**Omnidirectional surface robot for collecting marine plastic**

**Who needs it and why**
- Harbour crews and research groups collect and sample floating plastic between moored boats. A boat that must swing round to change direction loses its place there.
- Yearly volume: 10.

**What it must do**
- Move ahead and sideways, and turn on the spot without limit.
- Hold position and heading in a 0.7 m/s current from any side.
- Pull a net or sampler ahead with at least 100 N, steadily. Payload 2.5 kg, towed or hung.
- Stay within 10 degrees of level at full thrust.
- Run 2 hours at a working load of 200 W, on the fleet's 14.8 V nominal supply.
- Report its position and the water temperature, also after an emergency stop.
- Carry a customer's sensor of up to 0.5 kg on top, on a flat place at least 160 mm across. Its 38 mm plug must pass through the middle.

**Size and mass**
- Within 1.2 m by 1.2 m, and 500 mm high when standing.
- 20 kg without payload.

**Environment and duty**
- Fresh and salt water up to 25 °C, air up to 30 °C, full sun.
- About 300 hours in the water a year.
- Dry spaces to IP67 (IEC 60529).

**Handling and safety**
- Stands on a flat deck with no load on the propulsion.
- Is hoisted aboard with its payload attached.
- Mooring and recovery lines end in snap hooks 5 x 50 and 6 x 60. A moored robot may pull with full thrust.
- Thrust stops when someone alongside presses a stop, and when the radio link is lost.
- A propulsion unit can be changed on the quay without opening any dry space.

**Open**
- Layout, materials, processes and suppliers.

## Design

**Three motions, and the pull**

The robot must control surge, sway and yaw separately, so I need at least three fixed thrusters. A twin-hull boat with two stern propellers can't move sideways, and that rules it out.

Three thrusters on arms 120 degrees apart, each square to its arm, give at best 1.73 times one thruster's force without turning the boat. For 100 N each would need 58 N. Four on a cross, with the bow on the diagonal, give 4 x cos 45 = 2.83 times, so 40 N each makes 113 N. The weakest direction is along an arm, where two thrusters give 80 N. I take four.

About 0.13 m² of the robot faces the flow below the water. With a drag coefficient of 1, a 0.7 m/s current pushes with 500 x 0.13 x 0.7² = 32 N.

I put the shafts 450 mm from the middle, which gives 4 x 40 x 0.45 = 72 N m in yaw. Arms of 540 mm would still fit the 1.2 m square, but mass is already my hardest target.

**Staying level**

The thrusters sit deep, so thrust trims the boat. Running free at full thrust, I estimate 16.7 N m. A round hull of 270 mm radius alone has a waterplane inertia of 0.0042 m⁴ on 0.0226 m³. That rights it with at most 222 N x 0.185 m x sin 10° = 7 N m at 10 degrees. The buoyancy therefore has to go out along the arms.

Each arm is a sandwich: a 54 mm foam float between two 6 mm acetal plates, with a second float 114 mm across under the tip. Foam can't flood as a hollow float can. I estimate 20.7 N m at 10 degrees for the whole boat.

With z measured from the floor it stands on, the boat floats at z = 235. Below that lie the well with 6.3 litres, the floor disc with 2.7, the drum with 5.5, keel plates and floats with 3.9, tip floats with 1.9, and thrusters, cold plate and small parts with about 2.3. The deck top is at 277, so 42 mm stays dry, or about 36 with the payload.

A net pulling high or astern would add trim, so its eye sits under the hull's middle. The pull acts 67 mm above the shafts: 113 x 0.067 = 7.6 N m, or three to four degrees.

**The hull and its heat**

At ten a year a moulded hull would need a mould of its own. I weld it from polypropylene: a routed floor ring, top ring, well and pads, and a 6 mm wall formed hot on a drum. Dowels cut from welding rod set the angles before welding.

At full thrust the packs lose about 23 W and the controllers 16 W. Through 6 mm of polypropylene, a 180 x 50 mm battery foot passes only 0.3 W/K, so one pack's 11.5 W would warm it by 38 K. The bottom is therefore a 3 mm plate of 6061, milled and anodised, with 0.16 m² in the water. I estimate 20 W/K for it, and 28 °C in full sun. Each pack lies in a milled aluminium cradle on a gap pad, at 1.4 K/W, and reaches about 45 °C.

Every tapped hole inside the plate's seal ends blind in a boss. Its 24 screws pass radial slots, because the plastic well moves 0.7 mm on the plate over 25 K.

The lid is a routed ASA rim with a 4 mm acrylic face, which lets the satellite receiver see the sky. Lid and plate each close on a 405 x 5 O-ring in a 3.9 mm groove, squeezed 22%.

**Thrusters that run wet**

The propeller is 77 mm across over a 42 mm hub. The ideal power for 40 N in a duct of that area is about 70 W. At half that efficiency the shaft needs 140 W, which is 0.4 N m at 3,300 rpm. A bought 350 rpm/V stator gives 0.027 N m an ampere, so 15 A is enough. At 24 A it gives 0.64 N m for reversing and yaw. There is no gearbox.

A dry motor would need a shaft seal that wears. I let water through instead: the stator is potted, the magnets are coated, and the 5 mm stainless shaft runs in two PTFE-filled acetal sleeves. Each sleeve's flange carries thrust on 126 mm², so 0.32 MPa at 1.7 m/s.

Duct, motor base, nose cone, propeller and pylon are printed in PA12 powder, since their curved and hollow shapes need no tools that way. The ducts also shield the blade tips from the side. Their ends are open between the struts, though, so fingers or a loose net can still reach the blades there. Protection from the blades is therefore missed as yet. Before release each duct needs a guard over both ends, with openings that keep fingers off the blades to ISO 13857. The model doesn't have these guards. Their shape, the way the front one is held and the thrust they cost have still to be worked out. Only 13 N can be spared, so the pull is to be tested with them on.

At the 24 A peak, thrust can reach 40 x 0.64 / 0.4 = 64 N, 144 mm below the keel plate. Over tip bolts 60 mm apart that is 154 N. The nuts are tightened until their disc springs lie flat, at about 900 N, and I count on 500 N after the plastic has crept.

**Standing, lifting, mooring**

Four turned 6061 legs on rubber feet hold the ducts 17 mm off the floor. Eye bolts at the arm tips take the hoist. On two eyes each sees 25.1 kg x 9.81 / 2 = 123 N with upright slings, and more with slanted ones. If the keel plate alone carried the 123 N as shear over the 88 mm from leg to post, it would see 123 x 44 / 598 = 9 MPa, which acetal, yielding at about 60, bears easily.

Printed dock blocks join neighbouring arms. Each holds an 8 mm stainless pin across a 38 mm high pocket. Full thrust on a mooring line bends it to 115 x 38 / 4 / 50 = 22 MPa, where 316 yields at about 200. Routed HDPE forks sit below the pins.

On top, a laser-cut, bent 5052 bracket carries an HDPE disc 182 mm across with a 42 mm centre hole.

**Power, stop and cables**

Two 14.8 V, 18 Ah packs hold 533 Wh. A fuse block and a contactor feed four 30 A controllers. The stop button and a switch held on by the radio link lie in series with the contactor's coil. Autopilot, computer and radio take their power ahead of the contactor, so reports go on after a stop. A probe under one arm reads the water temperature.

Each thruster cable leaves its nose cone, rises through the arm's root and plugs into a socket on the outside of the hull. The 13 mm plug passes the 14 mm holes in the plates. Three screws free the motor, which draws out forward while the duct stays.

**Order of assembly**

The hull is welded first. Each arm is built up with its leg and bolted to the floor's flange, and the dock blocks follow. The thrusters go up from below. Then come the wall fittings and plugs. The cold plate is fitted out on the bench and closes the well from below. The control tray drops in through the hatch, and lid, disc and antenna finish the job. Everything on the cold plate also lifts out through the hatch.

**Check against the brief**

- **Motion:** surge, sway and endless yaw are met by the layout. Holding in 0.7 m/s is to be tested; 80 N without guards stands against an estimated 32 N.
- **Pull of 100 N:** 113 N by calculation without guards, to be tested with them on. Two thrusters run in reverse when going ahead. Their blade sections are the same both ways, but the ducts aren't. For 100 N in all, each of these two must still give 31 N if the other two keep their 40 N, which has to be worked out together with the guards' loss.
- **Trim:** an estimated 7 to 8 degrees running free with the payload, with the aft tips' decks 10 to 16 mm under at their outer edge. To be tested; the autopilot takes thrust back beyond 10.
- **Endurance:** met, 533 / 200 = 2.7 h. At full thrust it is 45 minutes.
- **Size:** met, 1,016 x 1,016 x 451 mm.
- **Mass:** missed, at an estimated 22.6 kg. The four arms make up 8.3 kg of it. Packs cut to the 400 Wh needed would save only 0.6 kg, and I see no other cheap cure. Will the buyer accept 22.6 kg plus the guards?
- **Heat:** to be tested. At 30 °C water and 35 °C air the packs would reach 50 °C and thrust is cut, so warmer seas need a slower pace.
- **IP67:** to be tested. At 1 m depth the acrylic face carries 1.2 kN, and it is the part I trust least. Its stress and sag, and the sealant's hold, are to be calculated before release. The routine leak test at 30 mbar doesn't prove it.
- **300 hours a year:** to be tested. I expect the thrust faces to last 250 to 500 h at rated thrust, and about four times that at working load. Salt water and sun are still open: exposure tests must show how the aluminium rotor plates last on their stainless shafts, and the plastics in UV light.
- **Hoisting:** missed as yet. The keel plate bears an upright pull by calculation, but I haven't worked out slanted slings or the bolted joint at the hull's flange. That must be done, with the usual margin for lifting, before release and before the first hoist, and a load test on two eyes must follow. A stiffer flange would add mass, and the model doesn't have one.
- **Stops and reports:** to be tested. The wiring serves both, but the software that watches the link and sends the reports isn't in the model yet, and must be written first.
- **Standing and sensor place:** met, with 17 mm under the ducts, a disc of 182 mm against 160, and a 42 mm hole for the 38 mm plug. The sensor adds only 0.2 N m of heel at 10 degrees.
- **Mooring:** to be tested. The pin bears full thrust by calculation; the printed block is to be pulled, and both snap hooks tried in its pocket.
- **Thruster change with the hull shut:** met, provided the duct's front guard comes off or draws out with the motor.

design.py (build123d, millimetres) builds the pieces and their assembly, and ends with product, the parts list, where each made piece names the folder of its shop programs. Its other words: bodies: what moves as one, the first standing still; joins: how the copies of a body hold; joints: a tree, each at 0 in the pose drawn; holds_by: the pair that keeps a setting, or hand, or load; cables: drawn only; order: each copy with the way it comes from, and how far; show: about six seconds of the product at work; carries: the load of its use; yearly: how many are made in a year; spec: the ratings, loads, sizes and flows of such a product; drives: what moves each axis; tools: tool points with their payload; balances: it walks, flies, swims or balances. Part 1 of 3:

FILE: design.py
"""Four-armed omnidirectional surface robot: welded hull on a cold plate, four float arms, four ducted thrusters."""

import math

from build123d import *


# ---------------------------------------------------------------- levels
SHAFT_Z = 67  # the ducts clear the floor by 17
KEEL_Z = 211  # underside of the keel plates, top of the hull floor
PLATE_T = 6
FLOAT_H = 54
FLOAT_Z = KEEL_Z + PLATE_T
DECK_Z = FLOAT_Z + FLOAT_H
DECK_TOP = DECK_Z + PLATE_T
TIP_FLOAT_H = 50
TIP_PLATE_T = 4
TIP_FLOAT_Z = KEEL_Z - TIP_FLOAT_H
TIP_PLATE_Z = TIP_FLOAT_Z - TIP_PLATE_T

# ---------------------------------------------------------------- arms
ARMS = (0, 90, 180, 270)
HANDS = (-1, 1, -1, 1)  # the side of its arm to which each thruster's nose points
BOW, PORT, STERN, STARBOARD = DIAGONALS = (315, 45, 135, 225)
ARM_R = 450
ARM_W = 116
RING_R = 324
COLLAR_R = 271
BLEND_R = 70
SEAM = 0.4
FLOAT_GAP = 96
FLOAT_CORNER = 6
TIP_D = 114
M3_CLEAR, M4_CLEAR, M5_CLEAR, M6_CLEAR = 3.4, 4.5, 5.5, 6.6
SUNK_HEAD = {3: 6.72, 4: 8.96, 5: 11.2, 6: 13.44}  # ISO 10642
M3_TAP, M4_TAP, M6_TAP = 2.5, 3.3, 5
HULL_BOLT_R = 283
HULL_BOLT_ANGLES = (-27, -11, 11, 27)
ROOT_BOLT = (318, 0)
TIP_BOLTS = ((475, -30), (475, 30))
LEG_R = 362
CABLE_HOLE = (306, 26)
CABLE_HOLE_D = 14  # passes the thruster's plug
PROBE_HOLE = (340, 13)
PROBE_LEAD_HOLE_D = 6
PROBE_POCKET_D = 21
NUT_POCKET = (26, 16.3, 2)  # length, width, depth; keeps the probe's nut from turning
M10_CLEAR = 10.2
SPACER_D, SPACER_BORE = 14, 7
FOAM_PLAY = 0.5
CELL_ROW = 22  # triangular lattice in the deck
CELL_WEB = 5.5
CELL_CORNER = 2.5
CELL_BORDER = 8
POST_D, SPIGOT_D, SPIGOT_HOLE = 20, 16, 16.3
POST_THREAD, POST_DRILL = 18, 22
FOOT_D, FOOT_H, FOOT_STUD = 20, 15, 16  # rubber buffer on an M6 stud
CAP_D, CAP_T, CAP_CHAMFER = 30, 5, 1.5
DOCK_BOLT = (306, 38)  # along and across the diagonal
DOCK_BACK, DOCK_CORNER = 277, 10  # the pocket leaves a snap hook room to swing round the pin
DOCK_LIP = 8
DOCK_WALL = 4
PIN_D, PIN_L, PIN_R = 8, 50, 315
PIN_SEAT = 7.95  # 0.05 tight on the pin; the stock that the print leaves for the reamer is left out
FORK_ROOT, FORK_NOTCH, FORK_TIP = 295, 328, 348
FORK_W, FORK_MOUTH, FORK_CORNER, FORK_T = 96, 76, 3, 10

# ---------------------------------------------------------------- hull and lid
HULL_R = 270
WALL_T = 6
FLOOR_R, FLOOR_T = 294, 10
FLOOR_Z = KEEL_Z - FLOOR_T
WALL_GROOVE, WALL_PLAY, WALL_LEAD_IN = 3, 0.4, 1
WALL_Z = KEEL_Z - WALL_GROOVE
TOP_RING_Z, WALL_TOP, SHOULDER_Z, LID_Z = 357, 363, 369, 372
PILOT_Z = WALL_TOP - WALL_GROOVE  # underside of the top ring's pilot, along which the inner weld runs
DOWEL_D, DOWEL_L, DOWEL_IN, DOWEL_SEAT = 5, 6, 3.5, 4.8  # of PP welding rod, 0.2 tight; they clock wall, top ring, pads and panels
DOWEL_CLEAR, DOWEL_NOTCH_H, DOWEL_Z = 5.4, 2.8, 298
KEY_ANGLE = STERN  # where a dowel meets each edge of the wall
HATCH_R, LAND_R = 195, 234
SEAL_R, SEAL_CORD, GROOVE_W, GROOVE_DEPTH = 205, 5, 6.6, 3.9
GROOVE_IN = SEAL_R - SEAL_CORD / 2  # the ring hugs the inner wall, toward which the water presses it
WELL_R, WELL_H, FLOOR_BORE_R = 232, 40, 222
WELL_TOP = FLOOR_Z + WALL_GROOVE
COLD_Z = WELL_TOP - WELL_H  # dry face of the cold plate, which closes the well
WELL_LIP_T, WELL_STEP_R, WELL_FLANGE_T = 10, 212, 15  # over the seal, and over the inserts
COLD_R, COLD_T, COLD_H, BOSS_D = 229, 3, 10, 10  # each tapped hole ends blind in a boss on the wet side
COLD_SCREW_COUNT, COLD_SLOT_L = 24, 7.5  # radial slots: in 25 K the well moves 0.7 on the plate
BLIND_TAP = {3: (M3_TAP, 6, 7.5), 4: (M4_TAP, 7.1, 8.2)}  # tap drill, depth of the thread, depth of the hole
EYE_BASE_D, EYE_BASE_T, EYE_SCREW_R, EYE_BOSS_D = 40, 2, 15, 42  # pad eye under the middle, for the net or sampler
EYE_WIRE, EYE_LOOP_R, EYE_LEG = 6, 11, 10
EYE_Z = COLD_Z - COLD_H
PAD_FACE, PAD_SEAT = 276, 5
PAD_W, PAD_H = 40, 74
PANEL_W, PANEL_H, PANEL_CORNER = 130, 78, 4  # a panel ends 8 over the deck, which leaves room for its weld bead of 4
LUG_ROOT_R = 4
GLAND_ZS = (343, 319)
GLAND_ROOM = 24  # all openings in the wall end 5 under the top ring's weld
FITTING_Y, FITTING_Z = 37, 336
M22_CLEAR, FITTING_ROOM = 22.3, 38  # panel fittings of 22 mm; room for a socket spanner behind them
M22_FLATS, KEY_PLAY, KEY_CORNER = 20, 0.2, 2.5  # two flats on each stem, in a double-D hole that lies wholly inside the O-ring
HEAD_FLATS, HEAD_CORNERS = 16, 17.8  # hexagon of the M10 fittings
HEX_POCKET, HEX_CORNER, HEX_LEAD_IN = 3, 2, 0.4  # a gland pad's face stands so far over its seats, and keys the hexagons
SEAT_MARGIN = 1  # by which a pad's nut seat lies inside the wall's opening
RIM_R, RIM_H, RIM_ROUND, RIM_BORE_R = 240, 20, 12, 190
LID_TOP = LID_Z + RIM_H
FACE_R, FACE_T = 205, 4
FACE_JOINT, FACE_BED, FACE_LEDGE_R = 2.5, 2, 194  # sealant round and under the face, and the ledge that sets its height
LID_SCREW_R = 220
FOOT_SCREW_ANGLES, RIM_SCREW_ANGLES = (-5, 5), (-31, 31)
INSERT_M5, INSERT_M4, INSERT_M3 = (5, 9), (4, 6), (3, 5)  # thread and length; the hole is 1 wider
LID_INSERT_DEPTH, INSERT_DEPTH = 12, 7
DISC_Z, DISC_T, DISC_FLATS, DISC_HOLE, DISC_CORNER = 443, 8, 182, 42, 8
DISC_SLOT = (50, 14, 66)  # length, width, distance from the middle
DISC_SCREW_R = 74
BRACKET_T, BRACKET_BEND_R, BRACKET_SLOPE = 2, 3, 24
BRACKET_FLATS, BRACKET_HOLE = 176, 112
BRACKET_KNEE, BRACKET_TOE = 101, 234
BRACKET_W, STRIP_W = 50, 9
WINDOW_FROM, WINDOW_TO, WINDOW_CORNER = 10, 113, 2  # down the slope from the knee
BRACKET_DROP = DISC_Z - BRACKET_T - LID_TOP
MOUNT_R, MOUNT_ANGLE, MOUNT_H, MOUNT_D = 255, 51, 43, 18
MOUNT_FOOT, MOUNT_SCREW_Y = (22, 48, 5), 17
ANTENNA_Z, ANTENNA_D, ANTENNA_ANGLE = 425, 18, 40
ANTENNA_TIP, ANTENNA_HEEL = -80, 38

# ---------------------------------------------------------------- thruster; s runs along the shaft from the arm's middle toward the nose
DUCT_R, DUCT_WAIST_R, DUCT_TAIL_R, THROAT_R = 50, 47.5, 46, 40
INLET_S, OUTLET_S = 39, -14
BAND_S, WAIST_S, THROAT_S = 26, 20, -2
LIP_R = 3
HUB_R, CONE_WALL = 21, 2
NOSE_S, BASE_FRONT, BASE_BACK = 72, 47, 33
TAIL_ROOT, TAIL_S = -2.5, -37
VANE_CHORD, VANE_T, VANE_S = 10, 3, -8
PAD_Y, PYLON_S, PYLON_L, PYLON_W = 52, 12, 56, 31
PAD_SQUARE, PAD_S = 19, 10
TAB_W, TAB_IN, TAB_OUT, TAB_BACK, TAB_FRONT, TAB_PLAY = 9, 38, 46, 28, 38, 0.2
TAB_S = (TAB_BACK + TAB_FRONT) / 2
STRUT_SCREW, STRUT_SCREW_R = (3, 10, 2.4), 49.6  # size, length, pilot hole; where its head lies
STRUT_SCREW_ANGLES = (0, 180, 270)  # all in the open, so that the motor draws out with the duct in place; the strut under the pylon only sits in its recess
TUBE_D, TUBE_END, STATOR_SEAT, STATOR_SHOULDER_D = 10.5, 10.5, 31, 15
RIBS, RIB_D = 6, 1  # crush ribs centre the stator, and epoxy fills the gap between them
BUSH_BORE, BUSH_D, BUSH_L, BUSH_FLANGE_T, BUSH_LEAD_IN = 5.1, 8, 5, 2.5, 0.3
THRUST_D, THRUST_BORE, THRUST_T = 15, 5.05, 1  # thrust washer 5 x 15 x 1, and the bearing's flange on which it runs
WATERWAYS, WATERWAY_D, FLUTE_R = 3, 2, 2  # each runs along the bearing's bore and out across its thrust face
FLUSH_D, FLUSH_R, FLUSH_ANGLES = 4, 11.5, (60, 120, 240, 300)  # the propeller's own pressure drives water through the motor
SHAFT_D, SHAFT_L, SHAFT_FLAT, SHAFT_FLAT_L = 5, 58, 0.4, 7
CLIP_GROOVE_D, CLIP_GROOVE_W, CLIP_D, CLIP_T, SHAFT_TAIL = 4, 0.75, 9, 0.7, 2.5  # DIN 6799 4; holds the rotor on going astern
END_PLAY, GLUE_PLAY, BUSH_OVERSIZE = 0.1, 0.08, 0.05
STATOR_D, STATOR_BORE, STACK_L, STATOR_L, TEETH = 28, 11, 16, 20, 9
LEAD_W, LEAD_IN, LEAD_OUT, LEAD_S = 7, 8.5, 15.5, 39  # potted lead-out of the stator; the cable leaves it along the shaft
CAN_D, CAN_BORE, CAN_BACK, MAGNETS, MAGNET_T = 36, 33, 4, 12, 2
ROTOR_BACK = 1.5
ROTOR_L = TUBE_END - BUSH_FLANGE_T - END_PLAY - THRUST_T - ROTOR_BACK
ROTOR_BORE = 4.98  # 0.02 tight on the shaft
PROP_SCREW_X, NOSE_SCREW_X, NOSE_SEAT = 11, 14, 6
PROP_D, PROP_PITCH, BLADES, BLADE_S = 77, 75, 3, 17
PROP_BACK, PROP_FRONT, PROP_BORE = -1, 31.5, 36.5  # the cup still clears the motor base when the bearing's grooves are worn away
BLADE_ROWS = ((15, 22, 3.4), (23, 24, 3), (31, 27, 2.4), (39, 28, 1.8))  # radius, chord, thickness
WASHER_S = BASE_FRONT + BUSH_FLANGE_T + END_PLAY
COLLAR_S, COLLAR_D, COLLAR_L = WASHER_S + THRUST_T, 10, 6  # DIN 705 A5
CABLE_S, NOTCH_W = 58, 7.5
VENTS, VENT_W, VENT_L, VENT_PITCH = 3, 1.5, 5, 4.5  # slots in the nose cone's rim
PYLON_H = TIP_PLATE_Z - SHAFT_Z - PAD_Y
PYLON_WALL, PYLON_FOOT = 2.5, 5
FLANGE, FLANGE_SCREW = (38, 60, 5), (12, 23)  # along the shaft and across it

# ---------------------------------------------------------------- inside the hull
TRAY, TRAY_T, TRAY_CORNER = (340, 180), 3, 20
TRAY_POST = (152, 72)
TRAY_POST_H, BOARD_POST_H, MAST_H = 80, 8, 100
CONTROL_Z = COLD_Z + TRAY_POST_H + TRAY_T  # top of the control tray
TRAY_WINDOW, TRAY_WINDOW_AT = (142, 104), (-13, -10)  # over the fuse block and the thrusters' fuses
TRIM_WALL, TRIM_LIP = 1, 3
BOARD_T, BOARD_HOLE, BOARD_CORNER, BOARD_MARGIN = 1.6, 3.2, 3, 5
POWER_BOARD, POWER_BOARD_AT = (130, 110), (-56, 0)
CONTROL_BOARD, CONTROL_BOARD_AT = (76, 104), (-127, -12)
PLUS_STUD, MINUS_STUD, OUTPUT_SOCKET, SENSE_SOCKET, RETURN_SOCKET = (54, 0), (54, 30), (36, 46), (50, -32), (0, -42)  # on the power board
CONTROL_SOCKETS = {"supply": (-31, 30), "coil": (-31, 12), "leak": (-31, -4), "stop": (-31, -22), "lamp": (-16, -45), "packs": (0, -45), "computer": (31, -31), "autopilot": (31, -4), "sense": (31, 26)}
EAR, EAR_T = 9, 2  # fixing ears of the bought units
ESC, ESC_AT = (50, 26, 14), (108, 70)
CONTACTOR, CONTACTOR_AT = (44, 44, 40), (40, 58)
FUSE_HOLDER, FUSE_AT, FUSE_TURN = (76, 44, 26), (35, -16), 90
DIODE, DIODE_AT = (44, 24, 12), (120, 0)
COMPUTER, COMPUTER_AT = (88, 60, 26), (114, -32)
AUTOPILOT, AUTOPILOT_AT = (80, 50, 16), (114, 36)
RADIO, RADIO_AT = (56, 30, 13), (-20, 70)
GNSS, GNSS_AT = (56, 56, 16), (-128, 66)  # at the far end from the thrust rail's fuse, contactor and studs
LEAK_AT = (-182, 0)
BATTERY_D, BATTERY_L, BATTERY_Y = 75, 145, 138
BATTERY_EDGE, GAP_PAD_L, GAP_PAD_T, GAP_PAD_ARC = 4, 135, 1, 72  # a soft pad takes each pack's heat into its cradle
CRADLE, CRADLE_T, CRADLE_EAR, CRADLE_SCREW = (180, 50, 12), 4, 13, (84, 18)  # of flat bar 50 x 12
TROUGH_L = BATTERY_L + 0.6  # its ends stop the pack, which the straps hold down
STRAP_X, STRAP_W, STRAP_T, STRAP_SLOT = 42, 20, 1.5, (22, 2)
BATTERY_Z = COLD_Z + CRADLE_T + GAP_PAD_T + BATTERY_D / 2

UP = (Align.CENTER, Align.CENTER, Align.MIN)
DOWN = (Align.CENTER, Align.CENTER, Align.MAX)
FLIP = Rot(180, 0, 0)
BEHIND = Pos(0, 0, -PAD_SEAT) * FLIP  # the inner seat of a pad or panel


def polar(r, angle):
    return (r * math.cos(math.radians(angle)), r * math.sin(math.radians(angle)))


def corners(x, y, at=(0, 0)):
    """Four points, one in each quarter about a middle."""
    return [(at[0] + i * x, at[1] + j * y) for i, j in ((1, 1), (-1, 1), (-1, -1), (1, -1))]


def both_sides(x, y):
    return [(x, -y), (x, y)]


def ears(size, at=(0, 0), turn=0):
    x, y = polar((size[0] + EAR) / 2, turn)
    return [(at[0] + i * x, at[1] + i * y) for i in (-1, 1)]


def board_holes(size, at=(0, 0)):
    return corners(size[0] / 2 - BOARD_MARGIN, size[1] / 2 - BOARD_MARGIN, at)


HULL_BOLTS = [polar(HULL_BOLT_R, a) for a in HULL_BOLT_ANGLES]
DOCK_BOLTS = [polar(math.hypot(*DOCK_BOLT), side * (45 - math.degrees(math.atan2(DOCK_BOLT[1], DOCK_BOLT[0])))) for side in (-1, 1)]
SPACERS = [*HULL_BOLTS, ROOT_BOLT, *TIP_BOLTS]
TIP_HOLES = [(x - ARM_R, y) for x, y in TIP_BOLTS]
FLANGE_HOLES = corners(FLANGE_SCREW[1], FLANGE_SCREW[0])
FLOOR_BOLTS = [polar(HULL_BOLT_R, arm + a) for arm in ARMS for a in HULL_BOLT_ANGLES]
CRADLE_SCREWS = [p for side in (1, -1) for p in corners(*CRADLE_SCREW, (0, side * BATTERY_Y))]
COLD_ANGLES = [360 * (k + 0.5) / COLD_SCREW_COUNT for k in range(COLD_SCREW_COUNT)]
COLD_SCREWS = [polar(LID_SCREW_R, a) for a in COLD_ANGLES]  # on the same circle, and outside the same O-ring, as the lid's
EYE_SCREWS = [polar(EYE_SCREW_R, a) for a in ARMS]
FOOT_SCREWS = [polar(LID_SCREW_R, arm + a) for arm in ARMS for a in FOOT_SCREW_ANGLES]
RIM_SCREWS = [polar(LID_SCREW_R, arm + a) for arm in ARMS for a in RIM_SCREW_ANGLES]
DISC_SCREWS = [polar(DISC_SCREW_R, a) for a in DIAGONALS]
MOUNT_SCREWS = [polar(math.hypot(MOUNT_R, MOUNT_SCREW_Y), MOUNT_ANGLE + side * math.degrees(math.atan2(MOUNT_SCREW_Y, MOUNT_R))) for side in (-1, 1)]
KEY, WELL_KEY, COLD_KEY = (polar(r, KEY_ANGLE) for r in (HULL_R - WALL_T / 2, WELL_R - WALL_T / 2, LID_SCREW_R))
POWER_UNIT_SCREWS = [*(p for at in corners(*ESC_AT) for p in ears(ESC, at)), *ears(CONTACTOR, CONTACTOR_AT), *ears(FUSE_HOLDER, FUSE_AT, FUSE_TURN), *ears(DIODE, DIODE_AT)]
COLD_TAPS = {3: [*POWER_UNIT_SCREWS, *board_holes(POWER_BOARD, POWER_BOARD_AT)], 4: [*corners(*TRAY_POST), *CRADLE_SCREWS, LEAK_AT]}
FLUSH_HOLES = [polar(FLUSH_R, a) for a in FLUSH_ANGLES]
CONTROL_UNIT_SCREWS = [*ears(COMPUTER, COMPUTER_AT), *ears(AUTOPILOT, AUTOPILOT_AT), *ears(RADIO, RADIO_AT)]
CONTROL_HOLES = [(-FITTING_Y, FITTING_Z, M22_CLEAR, FITTING_ROOM), (FITTING_Y, FITTING_Z, M22_CLEAR, FITTING_ROOM)]  # across, height, hole, room behind it
SERVICE_HOLES = [(-FITTING_Y, GLAND_ZS[0], M10_CLEAR, GLAND_ROOM), (FITTING_Y, FITTING_Z, M22_CLEAR, FITTING_ROOM)]
WALL_HOLES = [(a + math.degrees(math.asin(y / (HULL_R - WALL_T / 2))), z, room) for a in DIAGONALS for y, z, _, room in (CONTROL_HOLES if a == STARBOARD else SERVICE_HOLES)]  # angle, height, size
WALL_HOLES += [(a, DOWEL_Z, DOWEL_CLEAR) for a in ARMS + DIAGONALS]


# ================================================================ arms
def arm_outline(gap, corner):
    """A quarter of the ring with its arm, ending gap / 2 short of each diagonal."""
    with BuildSketch() as outline:
        Circle(RING_R)
        with Locations((ARM_R / 2, 0)):
            SlotCenterToCenter(ARM_R, ARM_W)
        fillet([v for v in outline.vertices() if abs(math.hypot(v.X, v.Y) - RING_R) < 0.01 and v.X > 0], BLEND_R)
        Circle(COLLAR_R, mode=Mode.SUBTRACT)
        apex, far = gap / math.sqrt(2), 2 * ARM_R
        Polygon((apex, 0), (apex + far, -far), (apex + far, far), align=None, mode=Mode.INTERSECT)
        fillet([v for v in outline.vertices() if abs(v.X - abs(v.Y) - apex) < 0.01], corner)
    return outline.sketch


def cell_outline():
    """One cell of the deck's lattice, about its middle, pointing outward."""
    with BuildSketch() as cell:
        RegularPolygon(2 * CELL_ROW / 3 - CELL_WEB, 3)
        fillet(cell.vertices(), CELL_CORNER)
    return cell.sketch


def deck_cells():
    """Place and turn of each cell that keeps clear of the border and the fixings."""
    side, reach = 2 * CELL_ROW / math.sqrt(3), 2 * CELL_ROW / 3 - CELL_WEB - 2 * CELL_CORNER
    blend = (math.sqrt((RING_R + BLEND_R) ** 2 - (ARM_W / 2 + BLEND_R) ** 2), ARM_W / 2 + BLEND_R)
    bosses = [*((p, 9) for p in HULL_BOLTS), *((p, 6) for p in TIP_BOLTS), *((p, CABLE_HOLE_D / 2 + 2.5) for p in both_sides(*CABLE_HOLE))]

    def inside(x, y):
        edge = math.hypot(x - blend[0], abs(y) - blend[1]) - BLEND_R if x < blend[0] else ARM_W / 2 - math.hypot(max(x - ARM_R, 0), y)
        return edge > CELL_BORDER + CELL_CORNER and math.hypot(x, y) > COLLAR_R + CELL_BORDER + CELL_CORNER

    cells = []
    for row in range(-8, 3):
        for k in range(-5, 6):
            outward = (row + k) % 2
            x, y, turn = ARM_R + CELL_ROW * (row + (1 if outward else 2) / 3), k * side / 2, 0 if outward else 180
            rim = [(x + dx, y + dy) for dx, dy in (polar(reach / (1 + i % 2), turn + 60 * i) for i in range(6))]
            if all(inside(*p) and all(math.dist(p, at) > r + CELL_CORNER for at, r in bosses) for p in rim):
                cells.append((x, y, turn))
    return cells


def make_deck_plate():
    with BuildPart() as cell:
        extrude(cell_outline(), PLATE_T)
    with BuildPart() as plate:
        extrude(arm_outline(SEAM, 1), PLATE_T)
        with Locations(*[Location((x, y), turn) for x, y, turn in deck_cells()]):
            add(cell.part, mode=Mode.SUBTRACT)
        with Locations((0, 0, PLATE_T)):
            with Locations(*HULL_BOLTS, *DOCK_BOLTS):
                CounterSinkHole(M6_CLEAR / 2, SUNK_HEAD[6] / 2, counter_sink_angle=90)
            with Locations(ROOT_BOLT, *TIP_BOLTS, (LEG_R, 0), (ARM_R, 0)):
                Hole(M6_CLEAR / 2)
            with Locations(*both_sides(*CABLE_HOLE)):
                Hole(CABLE_HOLE_D / 2)
            with Locations(PROBE_HOLE):
                Hole(PROBE_LEAD_HOLE_D / 2)
    return plate.part


def nut_pocket():
    with BuildSketch() as pocket:
        with Locations(PROBE_HOLE):
            SlotOverall(*NUT_POCKET[:2], rotation=90)
    return pocket.sketch


def make_keel_plate():
    with BuildPart() as plate:
        extrude(arm_outline(SEAM, 1), PLATE_T)
        with Locations(*SPACERS, *DOCK_BOLTS):
            Hole(M6_CLEAR / 2)
        with Locations((LEG_R, 0), (ARM_R, 0)):
            Hole(SPIGOT_HOLE / 2)
        with Locations(*both_sides(*CABLE_HOLE)):
            Hole(CABLE_HOLE_D / 2)
        with Locations(PROBE_HOLE):
            Hole(M10_CLEAR / 2)
        with BuildSketch(Plane.XY.offset(PLATE_T)):
            add(nut_pocket())
        extrude(amount=-NUT_POCKET[2], mode=Mode.SUBTRACT)
    return plate.part


def make_float():
    with BuildPart() as block:
        extrude(arm_outline(FLOAT_GAP, FLOAT_CORNER), FLOAT_H)
        with Locations(*SPACERS, *both_sides(*CABLE_HOLE)):
            Hole((SPACER_D + FOAM_PLAY) / 2)
        with Locations((LEG_R, 0), (ARM_R, 0)):
            Hole((SPIGOT_D + FOAM_PLAY) / 2)
        with Locations(PROBE_HOLE):
            Hole(PROBE_POCKET_D / 2)
    return block.part


def make_tip_float():
    with BuildPart() as block:
        Cylinder(TIP_D / 2, TIP_FLOAT_H, align=UP)
        Hole((POST_D + FOAM_PLAY) / 2)
        with Locations(*TIP_HOLES):
            Hole((SPACER_D + FOAM_PLAY) / 2)
    return block.part


def make_tip_plate():
    with BuildPart() as plate:
        Cylinder(TIP_D / 2, TIP_PLATE_T, align=UP)
        with Locations((0, 0), *TIP_HOLES):
            Hole(M6_CLEAR / 2)
        with Locations(*[(x, y, TIP_PLATE_T) for x, y in FLANGE_HOLES]):
            CounterSinkHole(M4_CLEAR / 2, SUNK_HEAD[4] / 2, counter_sink_angle=90)
    return plate.part


def sleeve(d, bore, length):
    with BuildPart() as tube:
        Cylinder(d / 2, length, align=UP)
        Hole(bore / 2)
    return tube.part


def make_spacer():
    return sleeve(SPACER_D, SPACER_BORE, FLOAT_H)


def make_tip_spacer():
    return sleeve(SPACER_D, SPACER_BORE, TIP_FLOAT_H)


def column(below):
    """Its shoulder, at z = 0, bears under the keel plate, and its spigot under the deck."""
    top = DECK_Z - KEEL_Z
    with BuildPart() as post:
        Cylinder(POST_D / 2, below, align=DOWN)
        Cylinder(SPIGOT_D / 2, top, align=UP)
        chamfer(post.edges().filter_by(GeomType.CIRCLE).group_by(Axis.Z)[0] + post.edges().filter_by(GeomType.CIRCLE).group_by(Axis.Z)[-1], 0.5)
        with Locations(Pos(0, 0, top), Pos(0, 0, -below) * FLIP):
            Cylinder(3, POST_THREAD, align=DOWN, mode=Mode.SUBTRACT)
            Cylinder(M6_TAP / 2, POST_DRILL, align=DOWN, mode=Mode.SUBTRACT)
    return post.part


def make_leg():
    return column(KEEL_Z - FOOT_H)


def make_thruster_post():
    return column(TIP_FLOAT_H)


def make_leg_cap():
    with BuildPart() as cap:
        Cylinder(CAP_D / 2, CAP_T, align=UP)
        chamfer(cap.edges().sort_by(Axis.Z)[-1], CAP_CHAMFER)
        with Locations((0, 0, CAP_T)):
            CounterSinkHole(M6_CLEAR / 2, SUNK_HEAD[6] / 2, counter_sink_angle=90)
    return cap.part


def make_dock_block():
    """Joins two arms, and holds the pin to which a mooring or recovery line is hitched."""
    width, x, y = FLOAT_GAP - 2 * FOAM_PLAY, *DOCK_BOLT
    cheek = width - 2 * y
    with BuildPart() as block:
        with BuildSketch():
            with Locations((x + cheek / 2, 0)):
                RectangleRounded(width, width, cheek / 2, align=(Align.MAX, Align.CENTER))
            with Locations((PIN_R, 0)):
                Circle(PIN_D / 2 + DOCK_WALL)
            Circle(COLLAR_R, mode=Mode.SUBTRACT)
        extrude(amount=FLOAT_H)
        with BuildSketch(Plane.XY.offset(DOCK_LIP)):
            with Locations((DOCK_BACK, 0)):
                RectangleRounded(width, width - 2 * cheek, DOCK_CORNER, align=(Align.MIN, Align.CENTER))
        extrude(amount=FLOAT_H - 2 * DOCK_LIP, mode=Mode.SUBTRACT)
        with Locations(*[(0, side * y, FLOAT_H / 2) for side in (-1, 1)]):  # pockets toward the hull
            Box(2 * x - cheek, cheek - 2 * DOCK_WALL, FLOAT_H - 2 * DOCK_WALL, mode=Mode.SUBTRACT)
        with Locations(*both_sides(x, y)):
            Hole(M6_CLEAR / 2)
        with Locations((PIN_R, 0, FLOAT_H)):
            CounterSinkHole(PIN_SEAT / 2, PIN_SEAT / 2 + 0.4, counter_sink_angle=90)
    return block.part


def make_dock_fork():
    with BuildPart() as fork:
        with BuildSketch() as outline:
            with BuildLine():
                Polyline((FORK_TIP, FORK_MOUTH / 2), (FORK_TIP - 6, FORK_W / 2), (FORK_ROOT, FORK_W / 2), (FORK_ROOT, -FORK_W / 2), (FORK_TIP - 6, -FORK_W / 2), (FORK_TIP, -FORK_MOUTH / 2))
                ThreePointArc((FORK_TIP, -FORK_MOUTH / 2), (FORK_NOTCH, 0), (FORK_TIP, FORK_MOUTH / 2))
            make_face()
            fillet(outline.vertices(), FORK_CORNER)
        extrude(amount=FORK_T, dir=(0, 0, 1))
        with Locations(*both_sides(*DOCK_BOLT)):
            Hole(M6_CLEAR / 2)
    return fork.part


# ================================================================ hull and lid
def make_hull_floor():
    """A ring: the wall stands in its groove, the well hangs in its rebate, and the arms bolt to its flange."""
    with BuildPart() as floor:
        Cylinder(FLOOR_R, FLOOR_T, align=UP)
        with BuildSketch(Plane.XY.offset(FLOOR_T)):
            Circle(HULL_R + WALL_PLAY)
            Circle(HULL_R - WALL_T - WALL_PLAY, mode=Mode.SUBTRACT)
        extrude(amount=-WALL_GROOVE, mode=Mode.SUBTRACT)
        Cylinder(WELL_R + WALL_PLAY, WALL_GROOVE, align=UP, mode=Mode.SUBTRACT)
        levels = floor.edges().filter_by(GeomType.CIRCLE).filter_by(lambda e: e.radius < FLOOR_R - 1).group_by(Axis.Z)
        chamfer(levels[0] + levels[-1], WALL_LEAD_IN)
        Hole(FLOOR_BORE_R)
        with Locations((*KEY, FLOOR_T - WALL_GROOVE), Pos(*WELL_KEY, WALL_GROOVE) * FLIP):
            Hole(DOWEL_SEAT / 2, DOWEL_IN)
        with Locations(*FLOOR_BOLTS):
            Hole(M6_CLEAR / 2)
    return floor.part


def dowel_notch():
    """In an edge of the wall, which runs along y; it opens toward -x."""
    half, mouth = DOWEL_CLEAR / 2, DOWEL_CLEAR / 2 + WALL_LEAD_IN
    with BuildSketch() as notch:
        Polygon((-1, -mouth), (0, -mouth), (WALL_LEAD_IN, -half), (DOWEL_NOTCH_H, -half), (DOWEL_NOTCH_H, half), (WALL_LEAD_IN, half), (0, mouth), (-1, mouth), align=None)
    return notch.sketch


def make_dowel():
    with BuildPart() as dowel:
        Cylinder(DOWEL_D / 2, DOWEL_L, align=UP)
    return dowel.part


def make_hull_wall():
    with BuildPart() as wall:
        Cylinder(HULL_R, WALL_TOP - WALL_Z, align=UP)
        Hole(HULL_R - WALL_T)
        for arm in ARMS:  # room for the penetrators' nuts
            with BuildSketch(Plane((*polar(HULL_R, arm), sum(GLAND_ZS) / 2 - WALL_Z), (0, 0, 1), (*polar(1, arm), 0))):
                SlotCenterToCenter(GLAND_ZS[0] - GLAND_ZS[1], GLAND_ROOM)
            extrude(amount=2 * WALL_T, both=True, mode=Mode.SUBTRACT)
        for z, inward in ((0, 1), (WALL_TOP - WALL_Z, -1)):
            with BuildSketch(Plane((*KEY, z), (0, 0, inward), (*polar(1, KEY_ANGLE), 0))):
                add(dowel_notch())
            extrude(amount=WALL_T, both=True, mode=Mode.SUBTRACT)
        for angle, z, d in WALL_HOLES:
            with Locations(Plane((*polar(HULL_R, angle), z - WALL_Z), (0, 0, 1), (*polar(1, angle), 0))):
                Cylinder(d / 2, 4 * WALL_T, mode=Mode.SUBTRACT)
    return wall.part


def make_well():
    """z = 0 is its seal face, which looks down."""
    with BuildPart() as well:
        Cylinder(WELL_R, WELL_H, align=UP)
        Hole(HATCH_R)
        for radius, floor in ((WELL_R - WALL_T, WELL_FLANGE_T), (WELL_STEP_R, WELL_LIP_T)):
            with Locations((0, 0, floor)):
                Cylinder(radius, WELL_H, align=UP, mode=Mode.SUBTRACT)
        with BuildSketch():
            Circle(GROOVE_IN + GROOVE_W)
            Circle(GROOVE_IN, mode=Mode.SUBTRACT)
        extrude(amount=GROOVE_DEPTH, mode=Mode.SUBTRACT)
        with Locations(*COLD_SCREWS):
            Cylinder((INSERT_M5[0] + 1) / 2, LID_INSERT_DEPTH, align=UP, mode=Mode.SUBTRACT)
        with Locations(COLD_KEY):
            Cylinder(DOWEL_SEAT / 2, DOWEL_IN, align=UP, mode=Mode.SUBTRACT)
        with BuildSketch(Plane((*WELL_KEY, WELL_H), (0, 0, -1), (*polar(1, KEY_ANGLE), 0))):
            add(dowel_notch())
        extrude(amount=WALL_T, both=True, mode=Mode.SUBTRACT)
    return well.part


def cold_bosses():
    """The bosses on the cold plate's wet side; two holes that lie close together share one."""
    holes = COLD_TAPS[3] + COLD_TAPS[4]
    pairs = [(a, b) for k, a in enumerate(holes) for b in holes[:k] if math.dist(a, b) < 2 * BOSS_D]
    with BuildSketch() as bosses:
        Circle(EYE_BOSS_D / 2)
        with Locations(*[p for p in holes if not any(p in pair for pair in pairs)]):
            Circle(BOSS_D / 2)
        for a, b in pairs:
            with Locations(Location((Vector(a) + Vector(b)) / 2, math.degrees(math.atan2(b[1] - a[1], b[0] - a[0])))):
                SlotCenterToCenter(math.dist(a, b), BOSS_D)
    return bosses.sketch


def cold_slot():
    with BuildSketch() as slot:
        with Locations((LID_SCREW_R, 0)):
            SlotOverall(COLD_SLOT_L, M5_CLEAR)
    return slot.sketch


def make_cold_plate():
    """The hull's bottom, which gives the heat of controllers and packs to the water; z = 0 is its dry face. No hole inside the seal goes through."""
    with BuildPart() as plate:
        Cylinder(COLD_R, COLD_T, align=DOWN)
        extrude(cold_bosses(), COLD_H, dir=(0, 0, -1))
        with BuildSketch():
            with Locations(*[Rot(0, 0, a) for a in (*COLD_ANGLES, KEY_ANGLE)]):
                add(cold_slot())
        extrude(amount=-COLD_T, mode=Mode.SUBTRACT)
        for size, places in (*COLD_TAPS.items(), (4, [Pos(x, y, -COLD_H) * FLIP for x, y in EYE_SCREWS])):
            core, thread_depth, depth = BLIND_TAP[size]
            with Locations(*places):
                Hole(size / 2, thread_depth)
                Hole(core / 2, depth)
    return plate.part


def top_ring_outline():
    """The hull's shoulder, with a lug over each pad and panel."""
    with BuildSketch() as outline:
        Circle(HULL_R)
        for angles, face, width in ((ARMS, PAD_FACE + HEX_POCKET, PAD_W), (DIAGONALS, PAD_FACE, PANEL_W)):
            for angle in angles[:2]:
                RectangleRounded(2 * face, width, 1, rotation=angle)
        fillet([v for v in outline.vertices() if abs(math.hypot(v.X, v.Y) - HULL_R) < 0.01], LUG_ROOT_R)
    return outline.sketch


def make_top_ring():
    top = LID_Z - TOP_RING_Z
    with BuildPart() as ring:
        with Locations((0, 0, PILOT_Z - TOP_RING_Z)):
            Cylinder(HULL_R - WALL_T - WALL_PLAY, WALL_TOP - PILOT_Z, align=UP)
        chamfer(ring.edges().sort_by(Axis.Z)[0], WALL_LEAD_IN)
        with BuildSketch(Plane.XY.offset(WALL_TOP - TOP_RING_Z)):
            add(top_ring_outline())
        extrude(amount=SHOULDER_Z - WALL_TOP)
        Cylinder(LAND_R, top, align=UP)
        Hole(HATCH_R)
        with BuildSketch(Plane.XY.offset(top)):
            Circle(GROOVE_IN + GROOVE_W)
            Circle(GROOVE_IN, mode=Mode.SUBTRACT)
        extrude(amount=-GROOVE_DEPTH, mode=Mode.SUBTRACT)
        with Locations(*[(x, y, top) for x, y in FOOT_SCREWS + RIM_SCREWS]):
            Hole((INSERT_M5[0] + 1) / 2, LID_INSERT_DEPTH)
        with Locations(*[(x, y, SHOULDER_Z - TOP_RING_Z) for x, y in MOUNT_SCREWS]):
            Hole((INSERT_M4[0] + 1) / 2, INSERT_DEPTH)
        with Locations((*KEY, WALL_TOP - TOP_RING_Z)):
            Cylinder(DOWEL_SEAT / 2, DOWEL_IN, align=UP, mode=Mode.SUBTRACT)
    return ring.part


def pad_depth(width):
    return PAD_FACE - math.sqrt(HULL_R**2 - (width / 2) ** 2)


def keyed_hole():
    """The double-D hole of an M22 fitting."""
    with BuildSketch() as hole:
        Circle(M22_CLEAR / 2)
        Rectangle(M22_FLATS + KEY_PLAY, 2 * M22_CLEAR, mode=Mode.INTERSECT)
        fillet(hole.vertices(), KEY_CORNER)
    return hole.sketch


def hex_pocket():
    with BuildSketch() as pocket:
        RegularPolygon((HEAD_FLATS + KEY_PLAY) / 2, 6, major_radius=False)
        fillet(pocket.vertices(), HEX_CORNER)
    return pocket.sketch


def wall_pad(width, height, holes, proud=0):
    """Flat seats on the round wall: they lie at z = 0, the top edge at y = 0. A face that stands proud has a hexagon pocket over each."""
    with BuildPart() as pad:
        with BuildSketch(Plane.XY.offset(proud)) as outline:
            Rectangle(width, height, align=(Align.CENTER, Align.MAX))
            fillet(outline.vertices().group_by(Axis.Y)[0], PANEL_CORNER)
        extrude(amount=-proud - pad_depth(width) - 1)
        with Locations((0, 0, -PAD_FACE)):
            Cylinder(HULL_R, 3 * height, rotation=(90, 0, 0), mode=Mode.SUBTRACT)
        if proud:
            with BuildSketch():
                with Locations(*[(across, z - WALL_TOP) for across, z, *_ in holes]):
                    add(hex_pocket())
            extrude(amount=proud, mode=Mode.SUBTRACT)
            chamfer([edge for wire in pad.faces().sort_by(Axis.Z)[-1].inner_wires() for edge in wire.edges()], HEX_LEAD_IN)
        for across, z, hole, room in holes:
            with Locations((across, z - WALL_TOP, -PAD_SEAT)):
                Cylinder(room / 2 - SEAT_MARGIN, 3 * PAD_SEAT, align=DOWN, mode=Mode.SUBTRACT)
            with BuildSketch():
                with Locations((across, z - WALL_TOP)):
                    if hole == M22_CLEAR:
                        add(keyed_hole())
                    else:
                        Circle(hole / 2)
            extrude(amount=-PAD_SEAT, mode=Mode.SUBTRACT)
        with Locations((0, DOWEL_Z - WALL_TOP, HULL_R - PAD_FACE)):
            Cylinder(DOWEL_SEAT / 2, 2 * DOWEL_IN, mode=Mode.SUBTRACT)
    return pad.part


GLAND_HOLES = [(0, z, M10_CLEAR, GLAND_ROOM) for z in GLAND_ZS]


def make_gland_pad():
    return wall_pad(PAD_W, PAD_H, GLAND_HOLES, HEX_POCKET)


def make_control_panel():
    return wall_pad(PANEL_W, PANEL_H, CONTROL_HOLES)


def make_service_panel():
    return wall_pad(PANEL_W, PANEL_H, SERVICE_HOLES)


def make_lid_rim():
    with BuildPart() as rim:
        Cylinder(RIM_R, RIM_H, align=UP)
        fillet(rim.edges().sort_by(Axis.Z)[-1], RIM_ROUND)
        with Locations((0, 0, RIM_H)):
            CounterBoreHole(RIM_BORE_R, FACE_R + FACE_JOINT, FACE_T)
            with Locations(*FOOT_SCREWS):
                Hole(M5_CLEAR / 2)
            with Locations(*RIM_SCREWS):
                CounterSinkHole(M5_CLEAR / 2, SUNK_HEAD[5] / 2, counter_sink_angle=90)
        with BuildSketch(Plane.XY.offset(RIM_H - FACE_T)):  # bed for the sealant
            Circle(FACE_R + FACE_JOINT)
            Circle(FACE_LEDGE_R, mode=Mode.SUBTRACT)
        extrude(amount=-FACE_BED, mode=Mode.SUBTRACT)
    return rim.part


def make_lid_sealant():
    with BuildPart() as joint:
        Cylinder(FACE_R + FACE_JOINT, FACE_T + FACE_BED, align=DOWN)
        CounterBoreHole(FACE_LEDGE_R, FACE_R, FACE_T)
    return joint.part


def make_lid_face():
    with BuildPart() as face:
        Cylinder(FACE_R, FACE_T, align=UP)
    return face.part


def make_disc_bracket():
    """A ring on four twin-strip legs; z = 0 is the ring's underside."""
    slope = math.radians(BRACKET_SLOPE)
    ankle, shift = BRACKET_KNEE + BRACKET_DROP / math.tan(slope), BRACKET_T * math.tan(slope / 2)
    with BuildPart() as leg:
        with BuildSketch(Plane.XZ) as side:
            Polygon((DISC_SCREW_R, 0), (BRACKET_KNEE, 0), (ankle, -BRACKET_DROP), (BRACKET_TOE, -BRACKET_DROP), (BRACKET_TOE, BRACKET_T - BRACKET_DROP), (ankle + shift, BRACKET_T - BRACKET_DROP), (BRACKET_KNEE + shift, BRACKET_T), (DISC_SCREW_R, BRACKET_T), align=None)
            for x, radius in ((BRACKET_KNEE, BRACKET_BEND_R), (BRACKET_KNEE + shift, BRACKET_BEND_R + BRACKET_T), (ankle, BRACKET_BEND_R + BRACKET_T), (ankle + shift, BRACKET_BEND_R)):
                fillet([v for v in side.vertices() if abs(v.X - x) < 0.01], radius)
        extrude(amount=BRACKET_W / 2, both=True)
        fillet(leg.edges().filter_by(Axis.Z).group_by(Axis.X)[-1], 2 * WINDOW_CORNER)
        with BuildSketch(Plane(Pos(BRACKET_KNEE, 0, 0) * Rot(0, BRACKET_SLOPE, 0))):
            with Locations(((WINDOW_FROM + WINDOW_TO) / 2, 0)):
                RectangleRounded(WINDOW_TO - WINDOW_FROM, BRACKET_W - 2 * STRIP_W, WINDOW_CORNER)
        extrude(amount=2 * BRACKET_T, both=True, mode=Mode.SUBTRACT)
    with BuildPart() as bracket:
        with BuildSketch():
            RegularPolygon(BRACKET_FLATS / 2, 8, major_radius=False, rotation=22.5)
        extrude(amount=BRACKET_T)
        with PolarLocations(0, 4):
            add(leg.part)
        Hole(BRACKET_HOLE / 2)
        with Locations(*DISC_SCREWS):
            Hole(M4_CLEAR / 2)
        with Locations(*FOOT_SCREWS):
            Hole(M5_CLEAR / 2)
    return bracket.part


def make_disc():
    with BuildPart() as disc:
        with BuildSketch() as outline:
            RegularPolygon(DISC_FLATS / 2, 8, major_radius=False, rotation=22.5)
            fillet(outline.vertices(), DISC_CORNER)
            Circle(DISC_HOLE / 2, mode=Mode.SUBTRACT)
            with Locations((0, DISC_SLOT[2])):
                SlotOverall(*DISC_SLOT[:2], mode=Mode.SUBTRACT)
        extrude(amount=DISC_T)
        with Locations(*[(x, y, DISC_T) for x, y in DISC_SCREWS]):
            CounterSinkHole(M4_CLEAR / 2, SUNK_HEAD[4] / 2, counter_sink_angle=90)
    return disc.part


def make_antenna_mount():
    with BuildPart() as mount:
        with BuildSketch():
            RectangleRounded(*MOUNT_FOOT[:2], 6)
        extrude(amount=MOUNT_FOOT[2])
        Cylinder(MOUNT_D / 2, MOUNT_H, align=UP)
        chamfer(mount.edges().group_by(Axis.Z)[-1], 2)
        fillet(mount.edges().filter_by(GeomType.CIRCLE).filter_by(lambda e: abs(e.radius - MOUNT_D / 2) < 0.01).sort_by(Axis.Z)[0], 1.5)
        with Locations(*both_sides(0, MOUNT_SCREW_Y)):
            Hole(M4_CLEAR / 2)
        with Locations((0, 0, MOUNT_H)):
            Hole((INSERT_M5[0] + 1) / 2, LID_INSERT_DEPTH)
    return mount.part


# ================================================================ thruster; z is s, y is up
MERIDIAN = Plane.XZ.rotated((0, 0, 45))  # between the struts


def ogive(r, root, tip):
    """Half section of a cone that leaves a cylinder of radius r without a crease."""
    way = math.copysign(1, tip - root)
    with BuildSketch(MERIDIAN) as half:
        with BuildLine():
            TangentArc((r, root), (1.5, tip), tangent=(0, way))
            Polyline((1.5, tip), (0, tip), (0, root), (r, root))
        make_face()
    return half.sketch


def radial(r, s):
    """The places of the strut screws, each with its z pointing outward."""
    return [Rot(0, 0, a) * Pos(r, 0, s) * Rot(0, 90, 0) for a in STRUT_SCREW_ANGLES]


def make_duct():
    with BuildPart() as tail:
        revolve(ogive(HUB_R, TAIL_ROOT, TAIL_S), Axis.Z)
        for plane in (Plane.XZ, Plane.YZ):
            with BuildSketch(plane):
                with Locations((0, VANE_S)):
                    SlotOverall(VANE_CHORD, VANE_T, rotation=90)
            extrude(amount=THROAT_R + 3, both=True)
        revolve(ogive(HUB_R - CONE_WALL, TAIL_ROOT, TAIL_S + 2 * CONE_WALL), Axis.Z, mode=Mode.SUBTRACT)
    with BuildPart() as duct:
        with BuildSketch(MERIDIAN) as outside:
            Polygon((0, OUTLET_S), (DUCT_TAIL_R, OUTLET_S), (DUCT_WAIST_R, WAIST_S), (DUCT_R, BAND_S), (DUCT_R, INLET_S), (0, INLET_S), align=None)
            fillet([v for v in outside.vertices() if v.X > 0], LIP_R)
        revolve(axis=Axis.Z)
        with BuildSketch(Plane.XZ.offset(-PAD_Y)):
            with Locations((0, PYLON_S)):
                SlotOverall(PYLON_L - 8, PYLON_W - 1, rotation=90)
        extrude(amount=PAD_Y - THROAT_R)
        with BuildSketch(MERIDIAN):
            with BuildLine():
                Polyline((THROAT_R + 2, OUTLET_S), (0, OUTLET_S), (0, INLET_S), (TAB_OUT - 1, INLET_S))
                TangentArc((THROAT_R, BAND_S), (TAB_OUT - 1, INLET_S), tangent=(0, 1))
                Line((THROAT_R, BAND_S), (THROAT_R, THROAT_S))
                TangentArc((THROAT_R, THROAT_S), (THROAT_R + 2, OUTLET_S), tangent=(0, -1))
            make_face()
        revolve(axis=Axis.Z, mode=Mode.SUBTRACT)
        add(tail.part)
        with Locations((0, 0, TAB_BACK)):  # recesses for the struts
            with PolarLocations(0, 2, angular_range=180):
                Box(2 * (TAB_OUT + TAB_PLAY), TAB_W + 2 * TAB_PLAY, INLET_S, align=UP, mode=Mode.SUBTRACT)
        with Locations(*radial(STRUT_SCREW_R, TAB_S)):
            Box(INLET_S, INLET_S, DUCT_R - THROAT_R, align=UP, mode=Mode.SUBTRACT)  # a flat on the band round each head
            CounterSinkHole(M3_CLEAR / 2 - 0.1, STRUT_SCREW[0], DUCT_R - THROAT_R, 90)
        with Locations(*pad_holes()):
            Hole((INSERT_M3[0] + 1) / 2, INSERT_DEPTH)
    return duct.part


def pad_holes():
    return [Pos(x, PAD_Y, s) * Rot(-90, 0, 0) for x, s in corners(PAD_SQUARE / 2, PAD_SQUARE / 2, (0, PAD_S))]


def make_motor_base():
    middle = (BASE_FRONT + BASE_BACK) / 2
    with BuildPart() as strut:
        for r, s, chord, thick in ((HUB_R - 2, middle, 13, 6), (TAB_IN + 1, TAB_S, 9, 5)):
            with BuildSketch(Plane.YZ.offset(r)):
                with Locations((0, s)):
                    Ellipse(thick / 2, chord / 2)
        loft()
        with Locations(((TAB_IN + TAB_OUT) / 2, 0, TAB_S)):
            Box(TAB_OUT - TAB_IN, TAB_W, TAB_FRONT - TAB_BACK)
        chamfer(strut.edges().filter_by(Axis.Y).group_by(Axis.X)[-1], 0.6)
    with BuildPart() as base:
        with Locations((0, 0, BASE_FRONT)):
            Cylinder(HUB_R, BASE_FRONT - BASE_BACK, align=DOWN)
            Cylinder(STATOR_SHOULDER_D / 2, BASE_FRONT - STATOR_SEAT, align=DOWN)
            Cylinder(TUBE_D / 2, BASE_FRONT - TUBE_END, align=DOWN)
        chamfer(base.edges().group_by(Axis.Z)[0], 0.4)
        with Locations((0, 0, STATOR_SEAT)):
            with PolarLocations((STATOR_BORE - RIB_D) / 2, RIBS, start_angle=15):
                Cylinder(RIB_D / 2, STACK_L + 2, align=DOWN)
        with PolarLocations(0, 4):
            add(strut.part)
        with BuildSketch(Plane.XY.offset(BASE_FRONT)):  # cored out round the bearing boss
            Circle(HUB_R - 3)
            Circle(STATOR_SHOULDER_D / 2, mode=Mode.SUBTRACT)
            Rectangle(2 * HUB_R, 9, mode=Mode.SUBTRACT)
        extrude(amount=middle - BASE_FRONT, mode=Mode.SUBTRACT)
        Hole(BUSH_D / 2)  # the stock that the print leaves for the reamer is left out
        with Locations((0, (LEAD_IN + LEAD_OUT) / 2, STATOR_SEAT)):  # the stator's cable passes here, and its lead-out keys it
            Box(LEAD_W + 2 * TAB_PLAY, LEAD_OUT - LEAD_IN + 2 * TAB_PLAY, BASE_FRONT, align=UP, mode=Mode.SUBTRACT)
        with Locations(*[(side * NOSE_SCREW_X, 0, BASE_FRONT) for side in (-1, 1)]):
            Hole((INSERT_M3[0] + 1) / 2, INSERT_DEPTH)
        with Locations(*radial(TAB_OUT, TAB_S)):
            Hole(STRUT_SCREW[2] / 2, TAB_OUT - TAB_IN - 1)
    return base.part

def make_nose_cone():
    with BuildPart() as room:
        revolve(ogive(HUB_R - CONE_WALL, BASE_FRONT, NOSE_S - CONE_WALL), Axis.Z)
        with BuildSketch():  # bosses for the two screws
            with Locations(*[(side * (NOSE_SCREW_X + 5), 0) for side in (-1, 1)]):
                SlotCenterToCenter(10, 9)
        extrude(amount=NOSE_S, mode=Mode.SUBTRACT)
    with BuildPart() as cone:
        revolve(ogive(HUB_R, BASE_FRONT, NOSE_S), Axis.Z)
        add(room.part, mode=Mode.SUBTRACT)
        with Locations(*[(side * NOSE_SCREW_X, 0, NOSE_S) for side in (-1, 1)]):
            CounterBoreHole(M3_CLEAR / 2, 3.1, NOSE_S - BASE_FRONT - NOSE_SEAT)
        with BuildSketch(Plane.XZ):  # the cable leaves upward
            with Locations((0, BASE_FRONT)):
                SlotCenterToCenter(2 * (CABLE_S - BASE_FRONT), NOTCH_W, rotation=90)
        extrude(amount=-2 * HUB_R, mode=Mode.SUBTRACT)
        with BuildSketch(Plane.XZ):  # vents below, which also drain it
            with Locations((0, BASE_FRONT)):
                with GridLocations(VENT_PITCH, 1, VENTS, 1):
                    SlotOverall(2 * VENT_L, VENT_W, rotation=90)
        extrude(amount=2 * HUB_R, mode=Mode.SUBTRACT)
    return cone.part


def make_left_propeller():
    """Three blades of even pitch on a cup that fits over the magnet ring."""
    with BuildPart() as blade:
        for r, chord, thick in BLADE_ROWS:
            with BuildSketch(Plane.YZ.offset(r)):
                with Locations((0, BLADE_S)):
                    Ellipse(chord / 2, thick / 2, rotation=-math.degrees(math.atan(PROP_PITCH / (2 * math.pi * r))))
        loft()
        Cylinder(PROP_D / 2, 2 * PROP_FRONT, mode=Mode.INTERSECT)
    with BuildPart() as hub:
        with Locations((0, 0, PROP_BACK)):
            Cylinder(HUB_R, PROP_FRONT - PROP_BACK, align=UP, rotation=(0, 0, 60))
        with PolarLocations(0, BLADES):
            add(blade.part)
        with Locations((0, 0, ROTOR_BACK)):
            Cylinder(PROP_BORE / 2, PROP_FRONT, align=UP, mode=Mode.SUBTRACT)
        with Locations((0, 0, PROP_FRONT)):  # lead-in
            Cone(PROP_BORE / 2 - 1, PROP_BORE / 2 + 0.6, 1.6, align=DOWN, mode=Mode.SUBTRACT)
        Hole(CLIP_D / 2 + 0.5)  # shuts the clip in
        with Locations((-PROP_SCREW_X, 0), (PROP_SCREW_X, 0)):
            Hole(M3_CLEAR / 2)
        with Locations(*FLUSH_HOLES):
            Hole(FLUSH_D / 2)
    return hub.part


def make_right_propeller():
    left = make_left_propeller()
    with BuildPart() as right:
        add(left)
        mirror(about=Plane.XZ, mode=Mode.REPLACE)
    return right.part


def make_rotor_plate():
    with BuildPart() as plate:
        Cylinder((CAN_BORE - GLUE_PLAY) / 2, ROTOR_L, align=UP)
        chamfer(plate.edges().sort_by(Axis.Z)[-1], 0.4)
        Cylinder(CAN_D / 2, CAN_BACK - ROTOR_BACK, align=UP)
        with Locations((0, 0, ROTOR_L)):
            CounterSinkHole(ROTOR_BORE / 2, ROTOR_BORE / 2 + 0.3, counter_sink_angle=90)
        with Locations((-PROP_SCREW_X, 0), (PROP_SCREW_X, 0)):
            Hole(1.5)
        with Locations(*FLUSH_HOLES):
            Hole(FLUSH_D / 2)
    return plate.part


def make_sleeve_bearing():
    """Water-lubricated; at 40 N and 3300 rpm its thrust face of 126 mm2 bears 0.32 MPa at 1.7 m/s. It is changed when the grooves are worn shallow."""
    with BuildPart() as bush:
        Cylinder((BUSH_D + BUSH_OVERSIZE) / 2, BUSH_L, align=DOWN)
        chamfer(bush.edges().sort_by(Axis.Z)[0], BUSH_LEAD_IN)
        Cylinder(THRUST_D / 2, BUSH_FLANGE_T, align=UP)
        with Locations((0, 0, BUSH_FLANGE_T)):
            CounterSinkHole(BUSH_BORE / 2, BUSH_BORE / 2 + BUSH_LEAD_IN, counter_sink_angle=90)
            with PolarLocations(THRUST_D / 2, WATERWAYS):
                Cylinder(WATERWAY_D / 2, THRUST_D - FLUTE_R, rotation=(0, 90, 0), mode=Mode.SUBTRACT)
        with PolarLocations(FLUTE_R, WATERWAYS):
            Hole(WATERWAY_D / 2)
    return bush.part


def make_shaft():
    with BuildPart() as shaft:
        Cylinder(SHAFT_D / 2, SHAFT_L, align=UP)
        chamfer(shaft.edges().filter_by(GeomType.CIRCLE), 0.4)
        with BuildSketch(Plane.XY.offset(SHAFT_TAIL)):
            Circle(SHAFT_D)
            Circle(CLIP_GROOVE_D / 2, mode=Mode.SUBTRACT)
        extrude(amount=-CLIP_GROOVE_W, mode=Mode.SUBTRACT)
        with Locations((0, SHAFT_FLAT - SHAFT_D / 2, SHAFT_L)):  # flat for the collar's set screw
            Box(SHAFT_D, SHAFT_D, SHAFT_FLAT_L, align=(Align.CENTER, Align.MAX, Align.MAX), mode=Mode.SUBTRACT)
    return shaft.part


def make_pylon():
    """x runs along the shaft; z = 0 lies on the duct's pad."""
    with BuildPart() as pylon:
        with BuildSketch():
            with Locations((PYLON_S, 0)):
                SlotOverall(PYLON_L, PYLON_W)
        extrude(amount=PYLON_H)
        with BuildSketch(Plane.XY.offset(PYLON_H)):
            RectangleRounded(*FLANGE[:2], 7)
        extrude(amount=-FLANGE[2])
        with BuildSketch(Plane.XY.offset(PYLON_FOOT)):
            with Locations((PYLON_S, 0)):
                SlotOverall(PYLON_L - 2 * PYLON_WALL, PYLON_W - 2 * PYLON_WALL)
        extrude(amount=PYLON_H, mode=Mode.SUBTRACT)
        with Locations(*corners(PAD_SQUARE / 2, PAD_SQUARE / 2, (PAD_S, 0))):
            Hole(M3_CLEAR / 2)
        with Locations(*corners(*FLANGE_SCREW)):
            Hole(M4_CLEAR / 2)
        with Locations((PYLON_S - PYLON_L / 2, 0, PYLON_FOOT + 3)):  # drain
            Cylinder(2, 4 * PYLON_WALL, rotation=(0, 90, 0), mode=Mode.SUBTRACT)
    return pylon.part


# ================================================================ inside the hull
CONTROL_TRAY_TAPS = [*CONTROL_UNIT_SCREWS, *ears(GNSS, GNSS_AT), *board_holes(CONTROL_BOARD, CONTROL_BOARD_AT)]


def make_control_tray():
    with BuildPart() as plate:
        with BuildSketch():
            RectangleRounded(*TRAY, TRAY_CORNER)
            with Locations(TRAY_WINDOW_AT):
                RectangleRounded(*TRAY_WINDOW, TRAY_CORNER / 2, mode=Mode.SUBTRACT)
        extrude(amount=TRAY_T)
        with Locations(*corners(*TRAY_POST)):
            Hole(M4_CLEAR / 2)
        with Locations(*CONTROL_TRAY_TAPS):
            Hole(1.5)
    return plate.part


def board(size):
    with BuildPart() as laminate:
        with BuildSketch():
            RectangleRounded(*size, BOARD_CORNER)
        extrude(amount=BOARD_T)
        with Locations(*board_holes(size)):
            Hole(BOARD_HOLE / 2)
    return laminate.part


def make_power_board():
    return board(POWER_BOARD)


def make_control_board():
    return board(CONTROL_BOARD)


def make_battery_cradle():
    """A saddle that leads the pack's heat down into the cold plate."""
    with BuildPart() as trough:
        Cylinder(BATTERY_D / 2 + GAP_PAD_T, TROUGH_L, rotation=(0, 90, 0))
        fillet(trough.edges().filter_by(GeomType.CIRCLE), BATTERY_EDGE + GAP_PAD_T)
    with BuildPart() as cradle:
        Box(*CRADLE[:2], CRADLE_T, align=UP)
        Box(CRADLE[0] - 2 * CRADLE_EAR, *CRADLE[1:], align=UP)
        with Locations(Pos(0, 0, BATTERY_Z - COLD_Z) * FLIP):
            add(trough.part, mode=Mode.SUBTRACT)
        with Locations((-STRAP_X, 0), (STRAP_X, 0)):  # the straps pass underneath
            Box(STRAP_SLOT[0], CRADLE[1], STRAP_SLOT[1], align=UP, mode=Mode.SUBTRACT)
        with Locations(*corners(*CRADLE_SCREW)):
            Hole(M4_CLEAR / 2)
    return cradle.part


# ================================================================ bought: fasteners
def screw(d, length, head, height, key, form="cap"):
    with BuildPart() as part:
        with BuildSketch(Plane.XZ):
            tip = [(0, -length), (0.4 * d, -length), (d / 2, 0.1 * d - length)]
            heads = {"cap": [(d / 2, 0), (head / 2, 0), (head / 2, 0.9 * height), (0.45 * head, height), (0, height)],
                     "button": [(d / 2, 0), (head / 2, 0), (head / 2, 0.15 * height), (0.45 * head, 0.4 * height), (0.34 * head, 0.76 * height), (0.2 * head + 0.2, height), (0, height)],
                     "sunk": [(d / 2, (d - head) / 2), (head / 2, 0), (0, 0)]}
            Polygon(*tip, *heads[form], align=None)
        revolve(axis=Axis.Z)
        with BuildSketch(Plane.XY.offset(height)):
            RegularPolygon(key / 2, 6, major_radius=False)
        extrude(amount=-0.4 * d, mode=Mode.SUBTRACT)
    return part.part


def cap_screw(d, length):
    return screw(d, length, {3: 5.5, 4: 7, 6: 10}[d], d, {3: 2.5, 4: 3, 6: 5}[d])


def button_screw(d, length):
    return screw(d, length, {3: 5.7, 4: 7.6, 5: 9.5, 6: 10.5}[d], 0.55 * d, {3: 2, 4: 2.5, 5: 3, 6: 4}[d], "button")


def sunk_screw(d, length):
    return screw(d, length, SUNK_HEAD[d], 0, {4: 2.5, 5: 3, 6: 4}[d], "sunk")


def nut(d, flats, height, collar=0):
    with BuildPart() as part:
        with BuildSketch():
            RegularPolygon(flats / 2, 6, major_radius=False)
        extrude(amount=height)
        if collar:
            Cylinder(0.46 * flats, height + collar, align=UP)
        Hole(d / 2)
    return part.part
